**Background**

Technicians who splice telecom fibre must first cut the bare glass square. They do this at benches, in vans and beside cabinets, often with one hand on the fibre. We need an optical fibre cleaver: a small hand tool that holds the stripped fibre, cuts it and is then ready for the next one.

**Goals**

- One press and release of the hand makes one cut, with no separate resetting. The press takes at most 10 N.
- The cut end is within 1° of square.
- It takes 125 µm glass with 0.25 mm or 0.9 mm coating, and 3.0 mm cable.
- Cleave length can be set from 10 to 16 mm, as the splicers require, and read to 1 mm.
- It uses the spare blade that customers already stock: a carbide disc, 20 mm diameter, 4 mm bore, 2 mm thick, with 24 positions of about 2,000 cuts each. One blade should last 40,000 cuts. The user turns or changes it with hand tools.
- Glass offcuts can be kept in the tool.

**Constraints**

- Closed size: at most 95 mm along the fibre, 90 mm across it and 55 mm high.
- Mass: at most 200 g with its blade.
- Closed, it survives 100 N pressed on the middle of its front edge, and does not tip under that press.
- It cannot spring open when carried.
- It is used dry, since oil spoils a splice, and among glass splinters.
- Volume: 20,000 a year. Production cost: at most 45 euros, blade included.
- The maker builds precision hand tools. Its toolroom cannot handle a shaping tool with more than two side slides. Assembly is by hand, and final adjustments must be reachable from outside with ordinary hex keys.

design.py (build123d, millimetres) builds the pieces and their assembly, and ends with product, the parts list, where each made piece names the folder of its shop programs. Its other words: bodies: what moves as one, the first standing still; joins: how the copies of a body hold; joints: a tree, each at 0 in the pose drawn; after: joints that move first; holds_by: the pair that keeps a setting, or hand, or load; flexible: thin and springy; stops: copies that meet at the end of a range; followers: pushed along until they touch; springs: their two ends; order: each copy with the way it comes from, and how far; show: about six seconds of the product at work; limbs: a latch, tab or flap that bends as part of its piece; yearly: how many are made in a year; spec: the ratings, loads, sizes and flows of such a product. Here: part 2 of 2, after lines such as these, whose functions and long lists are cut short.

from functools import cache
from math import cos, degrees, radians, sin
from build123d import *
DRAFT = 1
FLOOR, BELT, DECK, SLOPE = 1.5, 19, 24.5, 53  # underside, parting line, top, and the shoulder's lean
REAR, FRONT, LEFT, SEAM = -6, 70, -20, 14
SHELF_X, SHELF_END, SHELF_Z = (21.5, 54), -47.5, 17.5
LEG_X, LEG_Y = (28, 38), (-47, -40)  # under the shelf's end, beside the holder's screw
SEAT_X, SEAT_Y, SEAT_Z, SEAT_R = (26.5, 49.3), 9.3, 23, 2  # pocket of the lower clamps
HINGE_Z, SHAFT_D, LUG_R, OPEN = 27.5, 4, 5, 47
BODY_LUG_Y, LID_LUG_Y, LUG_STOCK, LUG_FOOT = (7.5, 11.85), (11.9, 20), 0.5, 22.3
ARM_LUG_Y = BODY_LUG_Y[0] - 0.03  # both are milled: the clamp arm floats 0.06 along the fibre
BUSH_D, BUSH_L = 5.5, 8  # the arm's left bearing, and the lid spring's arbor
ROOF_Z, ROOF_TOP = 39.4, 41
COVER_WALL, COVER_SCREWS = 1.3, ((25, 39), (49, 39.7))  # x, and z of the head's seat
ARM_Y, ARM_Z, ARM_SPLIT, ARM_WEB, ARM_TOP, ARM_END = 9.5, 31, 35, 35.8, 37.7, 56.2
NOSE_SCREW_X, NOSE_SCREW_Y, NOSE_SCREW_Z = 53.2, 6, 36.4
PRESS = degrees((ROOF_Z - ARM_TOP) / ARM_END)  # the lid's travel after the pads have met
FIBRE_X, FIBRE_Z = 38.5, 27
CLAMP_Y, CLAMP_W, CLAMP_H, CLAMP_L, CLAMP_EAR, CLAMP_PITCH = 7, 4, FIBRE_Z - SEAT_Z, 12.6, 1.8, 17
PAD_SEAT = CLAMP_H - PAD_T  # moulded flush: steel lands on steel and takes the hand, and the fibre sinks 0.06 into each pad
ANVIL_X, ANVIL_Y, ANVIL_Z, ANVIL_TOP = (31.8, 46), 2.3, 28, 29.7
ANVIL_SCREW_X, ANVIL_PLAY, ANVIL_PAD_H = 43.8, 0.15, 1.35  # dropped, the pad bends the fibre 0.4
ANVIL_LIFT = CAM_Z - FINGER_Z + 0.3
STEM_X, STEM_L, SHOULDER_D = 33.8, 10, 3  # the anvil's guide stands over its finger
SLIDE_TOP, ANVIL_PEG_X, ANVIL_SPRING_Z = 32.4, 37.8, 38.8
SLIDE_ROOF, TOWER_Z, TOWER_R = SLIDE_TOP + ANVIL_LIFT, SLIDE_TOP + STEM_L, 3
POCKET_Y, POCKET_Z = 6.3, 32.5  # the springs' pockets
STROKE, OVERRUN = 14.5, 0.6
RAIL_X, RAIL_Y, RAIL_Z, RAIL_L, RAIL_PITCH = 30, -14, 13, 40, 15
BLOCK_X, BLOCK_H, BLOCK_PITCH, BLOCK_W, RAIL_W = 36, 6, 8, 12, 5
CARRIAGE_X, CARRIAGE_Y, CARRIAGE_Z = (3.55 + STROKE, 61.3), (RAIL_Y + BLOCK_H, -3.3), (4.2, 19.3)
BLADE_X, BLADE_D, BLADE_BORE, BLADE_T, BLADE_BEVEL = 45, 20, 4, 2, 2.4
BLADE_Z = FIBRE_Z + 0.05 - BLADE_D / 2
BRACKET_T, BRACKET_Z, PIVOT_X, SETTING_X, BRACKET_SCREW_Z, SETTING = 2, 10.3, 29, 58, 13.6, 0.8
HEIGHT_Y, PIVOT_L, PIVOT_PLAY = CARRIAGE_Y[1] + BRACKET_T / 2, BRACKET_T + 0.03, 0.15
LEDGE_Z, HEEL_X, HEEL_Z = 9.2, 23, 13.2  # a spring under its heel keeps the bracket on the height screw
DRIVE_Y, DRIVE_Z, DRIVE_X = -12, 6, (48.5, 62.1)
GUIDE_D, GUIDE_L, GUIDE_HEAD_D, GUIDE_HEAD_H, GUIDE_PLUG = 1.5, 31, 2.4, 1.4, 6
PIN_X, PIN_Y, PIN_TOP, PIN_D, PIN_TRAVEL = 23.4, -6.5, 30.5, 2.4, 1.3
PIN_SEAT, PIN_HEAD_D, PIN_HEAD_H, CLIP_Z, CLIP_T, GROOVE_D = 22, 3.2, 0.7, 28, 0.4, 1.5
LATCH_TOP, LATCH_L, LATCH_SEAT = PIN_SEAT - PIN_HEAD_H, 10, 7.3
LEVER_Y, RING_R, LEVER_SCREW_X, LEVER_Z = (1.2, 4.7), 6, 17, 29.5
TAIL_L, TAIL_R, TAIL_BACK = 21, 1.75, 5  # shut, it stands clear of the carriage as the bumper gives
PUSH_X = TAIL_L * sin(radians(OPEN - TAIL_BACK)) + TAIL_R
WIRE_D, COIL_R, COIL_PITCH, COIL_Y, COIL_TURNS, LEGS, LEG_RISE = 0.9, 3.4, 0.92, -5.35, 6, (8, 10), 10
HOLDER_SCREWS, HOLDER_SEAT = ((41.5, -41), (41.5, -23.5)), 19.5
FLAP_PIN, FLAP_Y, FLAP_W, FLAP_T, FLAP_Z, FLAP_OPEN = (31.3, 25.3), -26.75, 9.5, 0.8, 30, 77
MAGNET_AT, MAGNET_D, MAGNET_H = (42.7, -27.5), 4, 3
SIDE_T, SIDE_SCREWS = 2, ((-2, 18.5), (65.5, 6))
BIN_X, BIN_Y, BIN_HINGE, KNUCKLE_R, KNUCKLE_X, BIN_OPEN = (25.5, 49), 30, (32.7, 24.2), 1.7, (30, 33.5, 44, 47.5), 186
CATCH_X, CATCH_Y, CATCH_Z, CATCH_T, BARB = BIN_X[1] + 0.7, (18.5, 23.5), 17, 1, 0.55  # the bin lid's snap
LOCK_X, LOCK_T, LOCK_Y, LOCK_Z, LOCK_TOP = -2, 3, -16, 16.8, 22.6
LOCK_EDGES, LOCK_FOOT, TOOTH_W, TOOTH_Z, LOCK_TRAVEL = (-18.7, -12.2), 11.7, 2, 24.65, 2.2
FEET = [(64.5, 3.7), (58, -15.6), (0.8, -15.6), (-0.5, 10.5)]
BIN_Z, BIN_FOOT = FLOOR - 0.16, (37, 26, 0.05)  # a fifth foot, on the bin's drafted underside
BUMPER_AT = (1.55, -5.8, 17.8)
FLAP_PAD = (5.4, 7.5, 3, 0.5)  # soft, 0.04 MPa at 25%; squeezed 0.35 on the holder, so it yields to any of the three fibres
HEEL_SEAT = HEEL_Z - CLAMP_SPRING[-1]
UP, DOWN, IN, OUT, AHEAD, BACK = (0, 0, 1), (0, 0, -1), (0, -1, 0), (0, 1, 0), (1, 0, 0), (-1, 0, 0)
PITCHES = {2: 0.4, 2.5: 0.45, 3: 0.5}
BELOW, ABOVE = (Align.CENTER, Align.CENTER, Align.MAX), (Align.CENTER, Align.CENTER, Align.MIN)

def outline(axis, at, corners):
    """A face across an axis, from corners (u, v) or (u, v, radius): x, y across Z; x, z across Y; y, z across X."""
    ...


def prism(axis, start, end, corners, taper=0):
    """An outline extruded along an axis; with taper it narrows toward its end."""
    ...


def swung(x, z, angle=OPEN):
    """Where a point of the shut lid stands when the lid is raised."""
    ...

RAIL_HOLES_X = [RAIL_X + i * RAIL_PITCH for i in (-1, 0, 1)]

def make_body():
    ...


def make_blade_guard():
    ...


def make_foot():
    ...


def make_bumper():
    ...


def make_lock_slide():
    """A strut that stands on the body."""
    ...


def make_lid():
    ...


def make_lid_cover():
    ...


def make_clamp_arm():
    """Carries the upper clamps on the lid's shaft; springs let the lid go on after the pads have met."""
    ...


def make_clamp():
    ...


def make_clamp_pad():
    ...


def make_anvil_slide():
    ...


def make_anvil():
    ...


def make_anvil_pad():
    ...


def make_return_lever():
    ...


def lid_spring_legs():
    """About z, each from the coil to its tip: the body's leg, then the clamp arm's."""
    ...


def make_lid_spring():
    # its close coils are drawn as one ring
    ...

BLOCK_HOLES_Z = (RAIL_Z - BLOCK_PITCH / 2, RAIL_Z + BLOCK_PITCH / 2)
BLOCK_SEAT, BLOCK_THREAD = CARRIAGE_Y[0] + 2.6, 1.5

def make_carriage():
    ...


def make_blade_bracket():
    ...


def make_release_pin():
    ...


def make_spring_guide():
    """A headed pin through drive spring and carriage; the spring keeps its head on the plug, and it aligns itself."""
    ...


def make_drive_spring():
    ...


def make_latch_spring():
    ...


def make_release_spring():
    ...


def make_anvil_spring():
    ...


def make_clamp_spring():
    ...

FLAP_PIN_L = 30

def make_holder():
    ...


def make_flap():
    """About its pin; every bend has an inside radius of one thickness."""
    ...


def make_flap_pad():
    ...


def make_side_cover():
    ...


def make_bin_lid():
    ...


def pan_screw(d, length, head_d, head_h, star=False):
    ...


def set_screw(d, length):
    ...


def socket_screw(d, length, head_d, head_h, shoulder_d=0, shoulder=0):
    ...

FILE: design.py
def make_thumb_screw():
    with BuildPart() as screw:
        with BuildSketch():
            Circle(3)
            with PolarLocations(3.05, 24):
                Rectangle(0.45, 0.45, rotation=45, mode=Mode.SUBTRACT)
        extrude(amount=2.5)
        Cylinder(1, 6, align=BELOW)
    return screw.part

def dowel(d, length):
    with BuildPart() as pin:
        Cylinder(d / 2, length, align=ABOVE)
        chamfer(pin.edges().filter_by(GeomType.CIRCLE), d / 10)
    return pin.part


def make_blade():  # sold as a spare, 20 x 4 x 2
    r, t = BLADE_D / 2, BLADE_T / 2
    with BuildPart() as blade:
        revolve(outline("Y", 0, [(BLADE_BORE / 2, -t), (r - BLADE_BEVEL, -t), (r, 0), (r - BLADE_BEVEL, t), (BLADE_BORE / 2, t)]), Axis.Z)
        with BuildSketch(Plane.XY.offset(t)), PolarLocations(6.4, 24):  # a tick for each position
            Rectangle(1.6, 0.25)
        extrude(amount=-0.05, mode=Mode.SUBTRACT)
    return blade.part


def make_latch_pin():  # ISO 8734, its 15 degree lead uppermost
    with BuildPart() as pin:
        revolve(outline("Y", 0, [(0, 0), (1.25, 0, 0.2), (1.25, LATCH_L - 0.4), (1.14, LATCH_L), (0, LATCH_L)]), Axis.Z)
    return pin.part


def washer(bore, outside, thickness, gap=0):
    with BuildPart() as ring:
        with BuildSketch():
            Circle(outside / 2)
            Circle(bore / 2, mode=Mode.SUBTRACT)
            if gap:
                Rectangle(outside, gap, align=(Align.MIN, Align.CENTER), mode=Mode.SUBTRACT)
        extrude(amount=thickness)
    return ring.part


def rail_section(length, play=0):
    w, waist, h = RAIL_W / 2 + play, 2.1 + play, 3.6 + play
    half = [(w, -play), (w, 1.7), (waist, 2.1), (waist, 2.5), (w, 2.9), (w, h)]
    return prism("X", -length / 2, length / 2, [*half, *[(-y, z) for y, z in reversed(half)]])


def make_guide_rail():  # miniature ball guide, 5 series
    with BuildPart() as rail:
        add(rail_section(RAIL_L))
        with Locations((0, 0, 3.6)), GridLocations(RAIL_PITCH, 1, 3, 1):
            CounterBoreHole(1.2, 1.8, 0.8)
    return rail.part


def make_guide_block():
    with BuildPart() as slider:
        with Locations((0, 0, 1.5)):
            Box(12.6, BLOCK_W, BLOCK_H - 1.5, align=ABOVE)
            Box(19, 11.6, BLOCK_H - 1.8, align=ABOVE)
        add(rail_section(19, 0.05), mode=Mode.SUBTRACT)
        with Locations((0, 0, BLOCK_H)), GridLocations(1, BLOCK_PITCH, 1, 2):
            Hole(1, BLOCK_THREAD + 0.5)
    return slider.part


def at(point, way=UP):
    """Stands a part on a point with its z along way; parts that face sideways keep their x."""
    return Plane(point, x_dir=OUT if way[0] else AHEAD, z_dir=way).location


HINGE = (0, 0, HINGE_Z)
RAISED = Pos(HINGE) * Rot(0, -OPEN, 0) * Pos(0, 0, -HINGE_Z)
COIL_PLACE = Plane((0, COIL_Y, HINGE_Z), x_dir=BACK, z_dir=OUT).location
LEG_TIPS = [COIL_PLACE * leg @ 1 for leg in lid_spring_legs()]

if __name__ == "__main__":
    m2x5, tapping = pan_screw(2, 5, 4, 1.6), pan_screw(2.2, 6.5, 4.2, 1.8)
    clamp, pad, six_lobe = make_clamp(), make_clamp_pad(), pan_screw(2, 4, 3.5, 1.3, star=True)
    lower = [at((FIBRE_X, s * CLAMP_Y, SEAT_Z)) for s in (-1, 1)]
    upper = [RAISED * at((FIBRE_X, s * CLAMP_Y, ARM_Z), DOWN) for s in (-1, 1)]
    assembly = Compound(children=[
        Location() * make_body(),  # Body-1
        *[at((x, y, 0)) * make_foot() for x, y in FEET],  # Foot
        at(BIN_FOOT) * Rot(DRAFT, 0, 0) * make_foot(),  # Foot-5
        at((sum(LEG_X) / 2, sum(LEG_Y) / 2, 0)) * make_foot(),  # Foot-6
        Location() * make_blade_guard(),  # Blade guard-1
        at(BUMPER_AT, AHEAD) * Rot(0, 0, 90) * make_bumper(),  # Bumper-1
        *[place * clamp for place in lower + upper],  # Clamp
        *[place * Pos(0, 0, PAD_SEAT) * pad for place in lower + upper],  # Clamp pad
        *[place * Pos(i * CLAMP_PITCH / 2, 0, CLAMP_EAR) * six_lobe for place in lower + upper for i in (-1, 1)],  # Clamp screw
        at((PIN_X, PIN_Y, LATCH_TOP)) * make_release_pin(),  # Release pin-1
        at((PIN_X, PIN_Y, DECK)) * make_release_spring(),  # Release spring-1
        at((PIN_X, PIN_Y, CLIP_Z)) * Rot(0, 0, 180) * washer(GROOVE_D, 4, CLIP_T, 1.3),  # Release clip-1
        at((RAIL_X, RAIL_Y, RAIL_Z), OUT) * make_guide_rail(),  # Guide rail-1
        at((BLOCK_X, RAIL_Y, RAIL_Z), OUT) * make_guide_block(),  # Guide block-1
        *[at((x, RAIL_Y + 2.8, RAIL_Z), OUT) * pan_screw(2, 6, 3, 0.6) for x in RAIL_HOLES_X],  # Rail screw
        Location() * make_carriage(),  # Carriage-1
        *[at((BLOCK_X, BLOCK_SEAT, z), OUT) * pan_screw(2, 4, 4, 1.6) for z in BLOCK_HOLES_Z],  # Carriage screw
        at((PIN_X, PIN_Y, LATCH_TOP - LATCH_L)) * make_latch_pin(),  # Latch pin-1
        at((PIN_X, PIN_Y, LATCH_SEAT)) * make_latch_spring(),  # Latch spring-1
        at((PIN_X, PIN_Y, LATCH_SEAT - 3), DOWN) * set_screw(3, 3),  # Latch plug-1
        at((DRIVE_X[1], DRIVE_Y, DRIVE_Z), AHEAD) * make_spring_guide(),  # Spring guide-1
        at((DRIVE_X[1] + GUIDE_HEAD_H + GUIDE_PLUG, DRIVE_Y, DRIVE_Z), AHEAD) * set_screw(3, GUIDE_PLUG),  # Guide plug-1
        at((DRIVE_X[0], DRIVE_Y, DRIVE_Z), AHEAD) * make_drive_spring(),  # Drive spring-1
        Location() * make_blade_bracket(),  # Blade bracket-1
        at((PIVOT_X, CARRIAGE_Y[1] + PIVOT_L, BRACKET_SCREW_Z), OUT) * socket_screw(2, PIVOT_L + 3.5, 5, 1.4, SHOULDER_D - 0.03, PIVOT_L),  # Pivot screw-1
        at((SETTING_X, CARRIAGE_Y[1] + BRACKET_T, BRACKET_SCREW_Z), OUT) * socket_screw(2.5, 6, 4.5, 2.5),  # Bracket screw-1
        at((HEEL_X, HEIGHT_Y, HEEL_SEAT)) * make_clamp_spring(),  # Height spring-1
        at((SETTING_X, HEIGHT_Y, BRACKET_Z - 5), DOWN) * set_screw(3, 5),  # Height screw-1
        at((BLADE_X, 0, BLADE_Z), OUT) * make_blade(),  # Blade-1
        at((BLADE_X, BLADE_T / 2, BLADE_Z), OUT) * washer(2.7, 6, 0.5),  # Blade washer-1
        at((BLADE_X, BLADE_T / 2 + 0.5, BLADE_Z), OUT) * pan_screw(2.5, 4, 5, 2.1),  # Blade screw-1
        at((0, LEFT, HINGE_Z), OUT) * dowel(SHAFT_D, 40),  # Hinge shaft-1
        at((-SHAFT_D / 2 - 3, sum(BODY_LUG_Y) / 2, HINGE_Z), BACK) * set_screw(2.5, 3),  # Shaft screw-1
        COIL_PLACE * make_lid_spring(),  # Lid spring-1
        RAISED * make_clamp_arm(),  # Clamp arm-1
        at((0, 0.07 - ARM_LUG_Y, HINGE_Z), OUT) * washer(SHAFT_D + 0.03, BUSH_D, BUSH_L),  # Hinge bush-1
        RAISED * make_return_lever(),  # Return lever-1
        RAISED * at((LEVER_SCREW_X, sum(LEVER_Y) / 2, LEVER_Z), DOWN) * pan_screw(2, 6, 4, 1.6),  # Lever screw-1
        RAISED * make_anvil_slide(),  # Anvil slide-1
        RAISED * at((STEM_X, 0, TOWER_Z)) * socket_screw(2, STEM_L + 2.5, 5, 1.4, SHOULDER_D - 0.03, STEM_L),  # Anvil stem-1
        RAISED * make_anvil(),  # Anvil-1
        RAISED * at((37.9, 0, ANVIL_Z), DOWN) * make_anvil_pad(),  # Anvil pad-1
        RAISED * at((ANVIL_SCREW_X, 0, ANVIL_Z), DOWN) * six_lobe,  # Anvil screw-1
        RAISED * at((ANVIL_PEG_X, 0, SLIDE_TOP)) * make_anvil_spring(),  # Anvil spring-1
        *[RAISED * at((FIBRE_X, s * POCKET_Y, POCKET_Z)) * make_clamp_spring() for s in (-1, 1)],  # Clamp spring
        RAISED * make_lid(),  # Lid-1
        RAISED * make_lid_cover(),  # Lid cover-1
        *[RAISED * at((x, 0, z), DOWN) * tapping for x, z in COVER_SCREWS],  # Cover screw
        *[RAISED * at((NOSE_SCREW_X, s * NOSE_SCREW_Y, NOSE_SCREW_Z), DOWN) * socket_screw(2, 6.5, 3.8, 1.4, 2.5, ROOF_Z - NOSE_SCREW_Z) for s in (-1, 1)],  # Nose screw
        RAISED * at((PIN_X, PIN_Y, PIN_TOP - PIN_TRAVEL + PIN_X * radians(PRESS) + 10)) * set_screw(3, 10),  # Trip screw-1
        Location() * make_holder(),  # Holder-1
        *[at((x, y, HOLDER_SEAT), DOWN) * pan_screw(1.8, 6.5, 3.4, 1.5) for x, y in HOLDER_SCREWS],  # Holder screw
        at((*MAGNET_AT, FIBRE_Z - MAGNET_H)) * dowel(MAGNET_D, MAGNET_H),  # Magnet-1

        at((FLAP_PIN[0], FLAP_Y, FLAP_PIN[1])) * make_flap(),  # Flap-1
        at((37.2, FLAP_Y, FLAP_Z - FLAP_PAD[2])) * make_flap_pad(),  # Flap pad-1

        at((FLAP_PIN[0], SHELF_END, FLAP_PIN[1]), OUT) * dowel(1.5, FLAP_PIN_L),  # Flap pin-1
        Location() * make_side_cover(),  # Side cover-1
        *[at((x, SEAM + SIDE_T, z), OUT) * m2x5 for x, z in SIDE_SCREWS],  # Side screw
        Location() * make_bin_lid(),  # Bin lid-1
        at((KNUCKLE_X[0] + 0.75, *BIN_HINGE), AHEAD) * washer(1.3, 1.65, 16),  # Bin pin-1
        Location() * make_lock_slide(),  # Lock slide-1
        at((LOCK_X - LOCK_T, LOCK_Y, LOCK_Z), BACK) * make_thumb_screw(),  # Lock screw-1
    ])


def made(name, material, finish, **more):
    return {name: {"folder": name.lower().replace(" ", "_"), "material": material, "finish": finish, **more}}


def copies(name, *numbers):
    return [f"{name}-{n}" for n in numbers]


def ones(*names):
    return [f"{name}-1" for name in names]


def put(names, way, travel, **more):
    return {"put": ones(names) if isinstance(names, str) else names, "from": way, "travel": travel, **more}


def padded(n, way):
    """A clamp goes in with the pad that is moulded into it."""
    return {"group": f"clamp {n}", "steps": [{"put": copies("Clamp", n)}, put(copies("Clamp pad", n), way, 5)]}, put([f"@clamp {n}"], way, 10)


def raised(x, y, z):
    u, v = swung(x, z)
    return u, y, v


def pushed(lid):
    """The stroke that the return lever leaves to the carriage, with the lid lowered so far."""
    return PUSH_X - TAIL_R - TAIL_L * sin(radians(OPEN - TAIL_BACK - lid))


def thread(male, d, start, end):
    return {"male": male, "d": d, "pitch": PITCHES[d], "from": start, "to": end}


def stainless(name, grams, d, length, shoulder=0):
    return {"bought": name, "material": "stainless steel 304", "finish": "stainless steel", "grams": grams,
            "threads": [thread(True, d, (0, 0, -shoulder), (0, 0, -length))]}


LID_UP, LID_DOWN = (-sin(radians(OPEN)), 0, cos(radians(OPEN))), (sin(radians(OPEN)), 0, -cos(radians(OPEN)))
LID_BACK = (-cos(radians(OPEN)), 0, -sin(radians(OPEN)))
BLACK, PLASTIC, GUIDE = "#26272b paint", "#2a2b2e plastic", "miniature ball guide, rail 5 x 3.6 x 40, long block 12 x 6 x 19, 0.67 kN"
TILT, HEIGHT_TURN = degrees(SETTING / (SETTING_X - PIVOT_X)), 360 * (SETTING - 0.05) / PITCHES[3]
SHUT, PRESSED = {"lid": OPEN}, {"lid": OPEN, "press": PRESS}

product = {
    "name": "One-step optical fibre cleaver",
    "yearly": 20000,
    "pieces": {
        **made("Body", "aluminium A380", BLACK), **made("Lid", "aluminium A380", BLACK),
        **made("Clamp arm", "aluminium A380", BLACK), **made("Carriage", "aluminium A380", "aluminium"),
        **made("Lid cover", "ABS", "#686b71 plastic"), **made("Side cover", "ABS", PLASTIC), **made("Bin lid", "ABS", PLASTIC),
        **made("Blade guard", "ABS", PLASTIC), **made("Holder", "PBT-GF30", PLASTIC), **made("Lock slide", "alloy steel 42CrMo4", "blackened steel"),
        **made("Clamp", "stainless steel 304", "stainless steel"), **made("Anvil", "stainless steel 420", "stainless steel"),
        **made("Anvil slide", "stainless steel 304", "stainless steel"), **made("Blade bracket", "case-hardening steel 16MnCr5", "blackened steel"),
        **made("Return lever", "sintered stainless steel", "stainless steel"),
        **made("Release pin", "stainless steel 420", "stainless steel"), **made("Flap", "steel DC01", "chrome"),
        **made("Spring guide", "stainless steel 304", "stainless steel"),
        **made("Clamp pad", "rubber NBR", "black rubber"), **made("Anvil pad", "rubber NBR", "black rubber"),
        **made("Flap pad", "foam", "black foam"), **made("Bumper", "rubber NBR", "black rubber"), **made("Foot", "rubber NBR", "black rubber"),
        **made("Lid spring", "spring steel", "blackened steel"), **made("Drive spring", "stainless steel 304", "stainless steel"),
        **made("Latch spring", "stainless steel 304", "stainless steel"), **made("Release spring", "stainless steel 304", "stainless steel"),
        **made("Anvil spring", "stainless steel 304", "stainless steel"), **made("Clamp spring", "spring steel", "steel"),
        **made("Height spring", "spring steel", "steel", folder="clamp_spring"),
        **{name: {"bought": size} for name, size in {
            "Guide plug": "ISO4026 M3x6", "Side screw": "ISO7045 M2x5",
            "Lever screw": "ISO7045 M2x6", "Bracket screw": "ISO4762 M2.5x6", "Blade washer": "ISO7089 M2.5",
            "Cover screw": "TAPPING 2.2x6.5", "Holder screw": "TAPPING 1.8x6.5", "Latch plug": "ISO4026 M3x3",
            "Trip screw": "ISO4026 M3x10", "Shaft screw": "ISO4026 M2.5x3", "Release clip": "DIN6799 1.5",
            "Hinge shaft": "ISO2338 4x40", "Magnet": "MAGNET 4x3"}.items()},
        "Blade": {"bought": "cemented carbide cleaver blade 20 x 4 x 2, 24 positions", "material": "tungsten carbide", "finish": "ground steel", "grams": 6.8},
        "Flap pin": {"bought": "knurled hinge pin 1.5 x 30", "material": "stainless steel 304", "finish": "stainless steel", "grams": 0.4},  # drawn smooth
        "Bin pin": {"bought": "coiled spring pin ISO 8751 1.5 x 16, light duty", "material": "spring steel", "finish": "oiled spring steel",
                    "grams": 0.1, "flexible": True},  # drawn as a tube, at its free size
        "Latch pin": {"bought": "hardened dowel pin 2.5 m6 x 10, steel, ISO 8734", "material": "bearing steel", "finish": "ground steel", "grams": 0.4},
        "Hinge bush": {"bought": "wrapped composite bush 4 x 5.5 x 8", "material": "steel strip lined with bronze and PTFE", "finish": "steel", "grams": 0.6},
        "Guide rail": {"bought": GUIDE, "material": "bearing steel", "finish": "ground steel", "grams": 5},
        "Guide block": {"bought": GUIDE, "material": "bearing steel", "finish": "ground steel", "grams": 4,
                        "threads": [thread(False, 2, (0, s * BLOCK_PITCH / 2, BLOCK_H), (0, s * BLOCK_PITCH / 2, BLOCK_H - BLOCK_THREAD)) for s in (-1, 1)]},
        "Clamp screw": stainless("six-lobe pan head screw M2 x 4, head 3.5 x 1.3, with thread lock", 0.2, 2, 4),
        "Anvil screw": stainless("six-lobe pan head screw M2 x 4, head 3.5 x 1.3, with thread lock", 0.2, 2, 4),
        "Anvil stem": stainless("ground socket shoulder screw 3 x 10, M2 x 2.5, with thread lock", 0.8, 2, STEM_L + 2.5, shoulder=STEM_L),
        "Pivot screw": stainless("ground socket shoulder screw 3 x 2, M2 x 3.5, with thread lock", 0.4, 2, PIVOT_L + 3.5, shoulder=PIVOT_L),
        "Carriage screw": stainless("pan head screw M2 x 4, ISO 7045, with thread lock", 0.2, 2, 4),
        "Blade screw": stainless("pan head screw M2.5 x 4, ISO 7045", 0.4, 2.5, 4),
        "Height screw": stainless("set screw M3 x 5, ISO 4026, with nylon patch", 0.2, 3, 5),
        "Rail screw": stainless("precision pan head screw M2 x 6, head 3 x 0.6", 0.15, 2, 6),
        "Nose screw": stainless("socket shoulder screw 2.5 x 3, M2 x 3.5", 0.3, 2, 6.5, shoulder=3),
        "Lock screw": stainless("knurled thumb screw M2 x 6, head 6 x 2.5", 0.7, 2, 6),
    },
    "bodies": {
        "frame": ["Body-1"],
        "arm": [*ones("Clamp arm", "Hinge bush", "Return lever", "Lever screw"), *copies("Clamp", 3, 4), *copies("Clamp pad", 3, 4),
                *copies("Clamp screw", 5, 6, 7, 8), *copies("Clamp spring", 1, 2)],
        "lid": [*ones("Lid", "Lid cover", "Trip screw"), *copies("Cover screw", 1, 2), *copies("Nose screw", 1, 2)],
        "anvil": ones("Anvil slide", "Anvil stem", "Anvil", "Anvil pad", "Anvil screw", "Anvil spring"),
        "carriage": [*ones("Carriage", "Guide block", "Latch plug", "Latch spring", "Pivot screw", "Bracket screw", "Height spring"),
                     *copies("Carriage screw", 1, 2)],
        "height screw": ["Height screw-1"],
        "bracket": ones("Blade bracket", "Blade washer", "Blade screw"),
        "blade": ["Blade-1"],
        "latch": ["Latch pin-1"],
        "release": ones("Release pin", "Release clip"),
        "flap": ones("Flap", "Flap pad"),
        "bin lid": ["Bin lid-1"],
        "lock": ["Lock slide-1"],
    },
    "joins": [
        *[[foot, "Body-1", "glue"] for foot in copies("Foot", 1, 2, 3, 4, 6)], ["Foot-5", "Side cover-1", "glue"],
        *[[f"Clamp pad-{n}", f"Clamp-{n}", "overmould"] for n in (1, 2, 3, 4)],
        ["Bumper-1", "Body-1", "glue"], ["Blade guard-1", "Body-1", "glue"], ["Anvil pad-1", "Anvil-1", "glue"],
        ["Flap pad-1", "Flap-1", "glue"], ["Magnet-1", "Holder-1", "glue"], ["Flap pin-1", "Holder-1", "press"],
        ["Bin pin-1", "Side cover-1", "press"], ["Hinge bush-1", "Clamp arm-1", "press"],
        # thread locker, on the screws that have no seat to be tightened against
        ["Trip screw-1", "Lid-1", "glue"], ["Latch plug-1", "Carriage-1", "glue"], ["Guide plug-1", "Body-1", "glue"],
    ],
    "joints": [
        # anvil, release and latch have the ranges of use; a finger could push them on until their springs close
        # blade height, tilt, blade position and lock move once their clamp screws are slackened
        {"name": "lid", "type": "hinge", "on": "frame", "moves": "arm", "at": HINGE, "axis": OUT, "range": [0, OPEN]},
        {"name": "press", "type": "hinge", "on": "arm", "moves": "lid", "at": HINGE, "axis": OUT, "range": [0, PRESS], "after": SHUT},
        {"name": "anvil", "type": "slide", "on": "arm", "moves": "anvil", "at": raised(STEM_X, 0, ARM_TOP), "axis": LID_UP, "range": [0, ANVIL_LIFT]},
        {"name": "release", "type": "slide", "on": "frame", "moves": "release", "at": (PIN_X, PIN_Y, DECK), "axis": DOWN, "range": [0, PIN_TRAVEL + 0.1]},
        {"name": "stroke", "type": "slide", "on": "frame", "moves": "carriage", "at": (BLOCK_X, RAIL_Y + 2, RAIL_Z), "axis": BACK,
         "range": [-OVERRUN, STROKE], "after": PRESSED},
        {"name": "latch", "type": "slide", "on": "carriage", "moves": "latch", "at": (PIN_X, PIN_Y, 15), "axis": DOWN, "range": [0, PIN_TRAVEL + 0.1]},
        {"name": "blade height", "type": "screw", "on": "carriage", "moves": "height screw", "at": (SETTING_X, HEIGHT_Y, BRACKET_Z), "axis": UP,
         "pitch": PITCHES[3], "range": [-HEIGHT_TURN, HEIGHT_TURN]},  # 0.4 either way at the rim; 13 degrees are 0.01
        {"name": "tilt", "type": "hinge", "on": "carriage", "moves": "bracket", "at": (PIVOT_X, HEIGHT_Y, BRACKET_SCREW_Z), "axis": IN,
         "range": [-TILT, TILT], "holds_by": ["Bracket screw-1", "Blade bracket-1"]},
        {"name": "blade position", "type": "hinge", "on": "bracket", "moves": "blade", "at": (BLADE_X, 0, BLADE_Z), "axis": OUT,
         "holds_by": ["Blade washer-1", "Blade-1"]},
        {"name": "flap", "type": "hinge", "on": "frame", "moves": "flap", "at": (FLAP_PIN[0], FLAP_Y, FLAP_PIN[1]), "axis": IN,
         "range": [0, FLAP_OPEN], "holds_by": "hand"},  # the magnet holds it shut, and open it leans past centre
        {"name": "bin", "type": "hinge", "on": "frame", "moves": "bin lid", "at": (FIBRE_X, *BIN_HINGE), "axis": BACK,
         "range": [0, BIN_OPEN], "holds_by": ["Bin lid-1", "Side cover-1"]},
        {"name": "lock", "type": "slide", "on": "frame", "moves": "lock", "at": (LOCK_X, LOCK_Y, LOCK_Z), "axis": IN,
         "range": [0, LOCK_TRAVEL], "after": SHUT, "holds_by": ["Lock screw-1", "Lock slide-1"]},  # slid out, it stops the lid 3 degrees from shut
    ],
    "limbs": [{"name": "bin catch", "of": "Bin lid-1", "box": [(CATCH_X - 1, CATCH_Y[0] - 1, CATCH_Z - 2), (CATCH_X + 2, CATCH_Y[1] + 1, DECK - 0.2)],
               "at": (CATCH_X + CATCH_T / 2, sum(CATCH_Y) / 2, DECK), "axis": IN, "range": [0, 4]}],
    "stops": [
        {"joint": "lid", "at": 0, "between": ["Lid-1", "Body-1"]}, {"joint": "lid", "at": OPEN, "between": ["Clamp-3", "Clamp-1"]},
        {"joint": "press", "at": 0, "between": ["Nose screw-1", "Clamp arm-1"]}, {"joint": "press", "at": PRESS, "between": ["Lid-1", "Clamp arm-1"]},
        {"joint": "stroke", "at": -OVERRUN, "between": ["Carriage-1", "Body-1"]}, {"joint": "stroke", "at": STROKE, "between": ["Carriage-1", "Bumper-1"]},
        {"joint": "anvil", "at": 0, "between": ["Anvil stem-1", "Clamp arm-1"]}, {"joint": "release", "at": 0, "between": ["Release pin-1", "Body-1"]},
        {"joint": "flap", "at": 0, "between": ["Flap-1", "Holder-1"]}, {"joint": "flap", "at": FLAP_OPEN, "between": ["Flap-1", "Body-1"]},
        {"joint": "bin", "at": 0, "between": ["Bin lid-1", "Side cover-1"]}, {"joint": "bin", "at": BIN_OPEN, "between": ["Bin lid-1", "Side cover-1"]},
        {"joint": "lock", "at": 0, "between": ["Lock slide-1", "Lock screw-1"]}, {"joint": "lock", "at": LOCK_TRAVEL, "between": ["Lock slide-1", "Lock screw-1"]},
    ],
    "followers": [
        {"joint": "release", "between": ["Release pin-1", "Trip screw-1"], "toward": -1},
        {"joint": "latch", "between": ["Latch pin-1", "Release pin-1", "Body-1"], "toward": -1},
        {"joint": "anvil", "between": ["Anvil-1", "Blade bracket-1"], "toward": -1},
        {"joint": "tilt", "between": ["Blade bracket-1", "Height screw-1"], "toward": -1},
        {"joint": "bin catch", "between": ["Bin lid-1", "Side cover-1"], "toward": -1},
    ],
    "springs": [
        {"copy": "Lid spring-1", "from": ["frame", LEG_TIPS[0]], "to": ["arm", LEG_TIPS[1]]},
        {"copy": "Drive spring-1", "from": ["carriage", (DRIVE_X[0], DRIVE_Y, DRIVE_Z)], "to": ["frame", (DRIVE_X[1], DRIVE_Y, DRIVE_Z)]},
        {"copy": "Latch spring-1", "from": ["carriage", (PIN_X, PIN_Y, LATCH_SEAT)], "to": ["latch", (PIN_X, PIN_Y, LATCH_TOP - LATCH_L)]},
        {"copy": "Release spring-1", "from": ["frame", (PIN_X, PIN_Y, DECK)], "to": ["release", (PIN_X, PIN_Y, CLIP_Z)]},
        {"copy": "Anvil spring-1", "from": ["anvil", raised(ANVIL_PEG_X, 0, SLIDE_TOP)], "to": ["arm", raised(ANVIL_PEG_X, 0, ANVIL_SPRING_Z)]},
        {"copy": "Height spring-1", "from": ["carriage", (HEEL_X, HEIGHT_Y, HEEL_SEAT)], "to": ["bracket", (HEEL_X, HEIGHT_Y, HEEL_Z)]},
        *[{"copy": f"Clamp spring-{n}", "from": ["arm", raised(FIBRE_X, s * POCKET_Y, POCKET_Z)], "to": ["lid", raised(FIBRE_X, s * POCKET_Y, ROOF_Z)]}
          for n, s in ((1, -1), (2, 1))],
    ],
    "order": [
        {"put": ["Body-1"]},
        put("Release pin", DOWN, 32), put("Release spring", UP, 10), put("Release clip", AHEAD, 5), put("Bumper", OUT, 25),
        put(ones("Guide rail", "Guide block"), OUT, 32),
        put(copies("Rail screw", 1, 2), OUT, 35, aside={"Guide block-1": (6, 0, 0)}),
        put(["Rail screw-3"], OUT, 35, aside={"Guide block-1": (-4, 0, 0)}),
        {"group": "carriage", "steps": [{"put": ["Carriage-1"]}, put("Height screw", DOWN, 10), put("Height spring", UP, 15)]},
        put(["@carriage"], OUT, 32), put(copies("Carriage screw", 1, 2), OUT, 28),
        put("Latch pin", DOWN, 25), put("Latch spring", DOWN, 15), put("Latch plug", DOWN, 10),
        put("Drive spring", AHEAD, 25), put("Spring guide", AHEAD, 40), put("Guide plug", AHEAD, 10),
        {"put": ["Blade bracket-1"], "path": [(0, 4.5, 0), (0, 0, -6), (0, 16, 0)]}, put(ones("Pivot screw", "Bracket screw"), OUT, 25),
        {"put": ["Blade-1"], "path": [(0, 2, 0), (-7, 0, 0), (0, 0, 25)]}, put("Blade washer", OUT, 16), put("Blade screw", OUT, 20),
        put("Blade guard", UP, 10),
        *padded(1, UP), *padded(2, UP), put(copies("Clamp screw", 1, 2, 3, 4), UP, 10),
        {"group": "lid", "steps": [
            {"group": "arm", "steps": [
                {"put": ["Clamp arm-1"]}, *padded(3, LID_DOWN), *padded(4, LID_DOWN), put(copies("Clamp screw", 5, 6, 7, 8), LID_DOWN, 10),
                put("Anvil spring", LID_DOWN, 14), put("Anvil slide", LID_DOWN, 10), put("Anvil stem", LID_UP, 15),
                put("Anvil", LID_DOWN, 10), put("Anvil pad", LID_DOWN, 6), put("Anvil screw", LID_DOWN, 10),
                put(copies("Clamp spring", 1, 2), LID_UP, 10), put("Return lever", LID_DOWN, 15), put("Lever screw", LID_DOWN, 12),
                put("Lid spring", LID_BACK, 18), put("Hinge bush", IN, 10)]},
            {"put": ["Lid-1"]}, put("Trip screw", LID_UP, 14), put("Lid cover", LID_UP, 16), put(copies("Cover screw", 1, 2), LID_DOWN, 16),
            put(["@arm"], LID_DOWN, 20), put(copies("Nose screw", 1, 2), LID_DOWN, 10)]},
        {"put": ["@lid"], "path": [(0, 0, 3), (-9, 0, 10), (0, 0, 30)]},
        put("Hinge shaft", IN, 42), put("Shaft screw", BACK, 8),
        put("Lock slide", BACK, 8), put("Lock screw", BACK, 10),
        {"group": "holder", "steps": [{"put": ["Holder-1"]}, put("Magnet", UP, 5),
                                      {"group": "flap", "steps": [{"put": ["Flap-1"]}, put("Flap pad", DOWN, 10)]},
                                      put(["@flap"], UP, 10), put("Flap pin", IN, 32)]},
        put(["@holder"], IN, 40), put(copies("Holder screw", 1, 2), DOWN, 10),
        put("Side cover", OUT, 10), put(copies("Side screw", 1, 2), OUT, 15), put("Bin lid", UP, 6), put("Bin pin", AHEAD, 20),
        put(copies("Foot", 1, 2, 3, 4, 5, 6), DOWN, 5),
    ],
    "spec": {
        "size": [83, 82, None], "grams": 183, "watts": 0,
        "mates": [],
        "work": [{"drive": "press", "by": "finger", "out": "latch", "travel": 0.7, "newtons": 1}],
        "loads": [{"on": "Lid cover-1", "newtons": 100, "way": LID_DOWN}],
    },
    "show": [
        {"move": {"flap": 70}, "seconds": 0.6}, {"move": {"flap": 0}, "seconds": 0.6},
        {"move": {"lid": OPEN}, "seconds": 1.3}, {"move": {"press": PRESS}, "seconds": 0.4}, {"move": {"stroke": STROKE}, "seconds": 0.5},
        {"move": {"press": 0}, "seconds": 0.3}, {"move": {"lid": 45.5}, "seconds": 0.2, "steady": True},
        *[{"move": {"lid": lid, "stroke": max(pushed(lid) - 0.05, 0)}, "seconds": 0.25, "steady": True} for lid in (35, 26, 17, 8, 0)],
        {"move": {"bin": 110}, "seconds": 0.5}, {"move": {"bin": 0}, "seconds": 0.5},
    ],
}
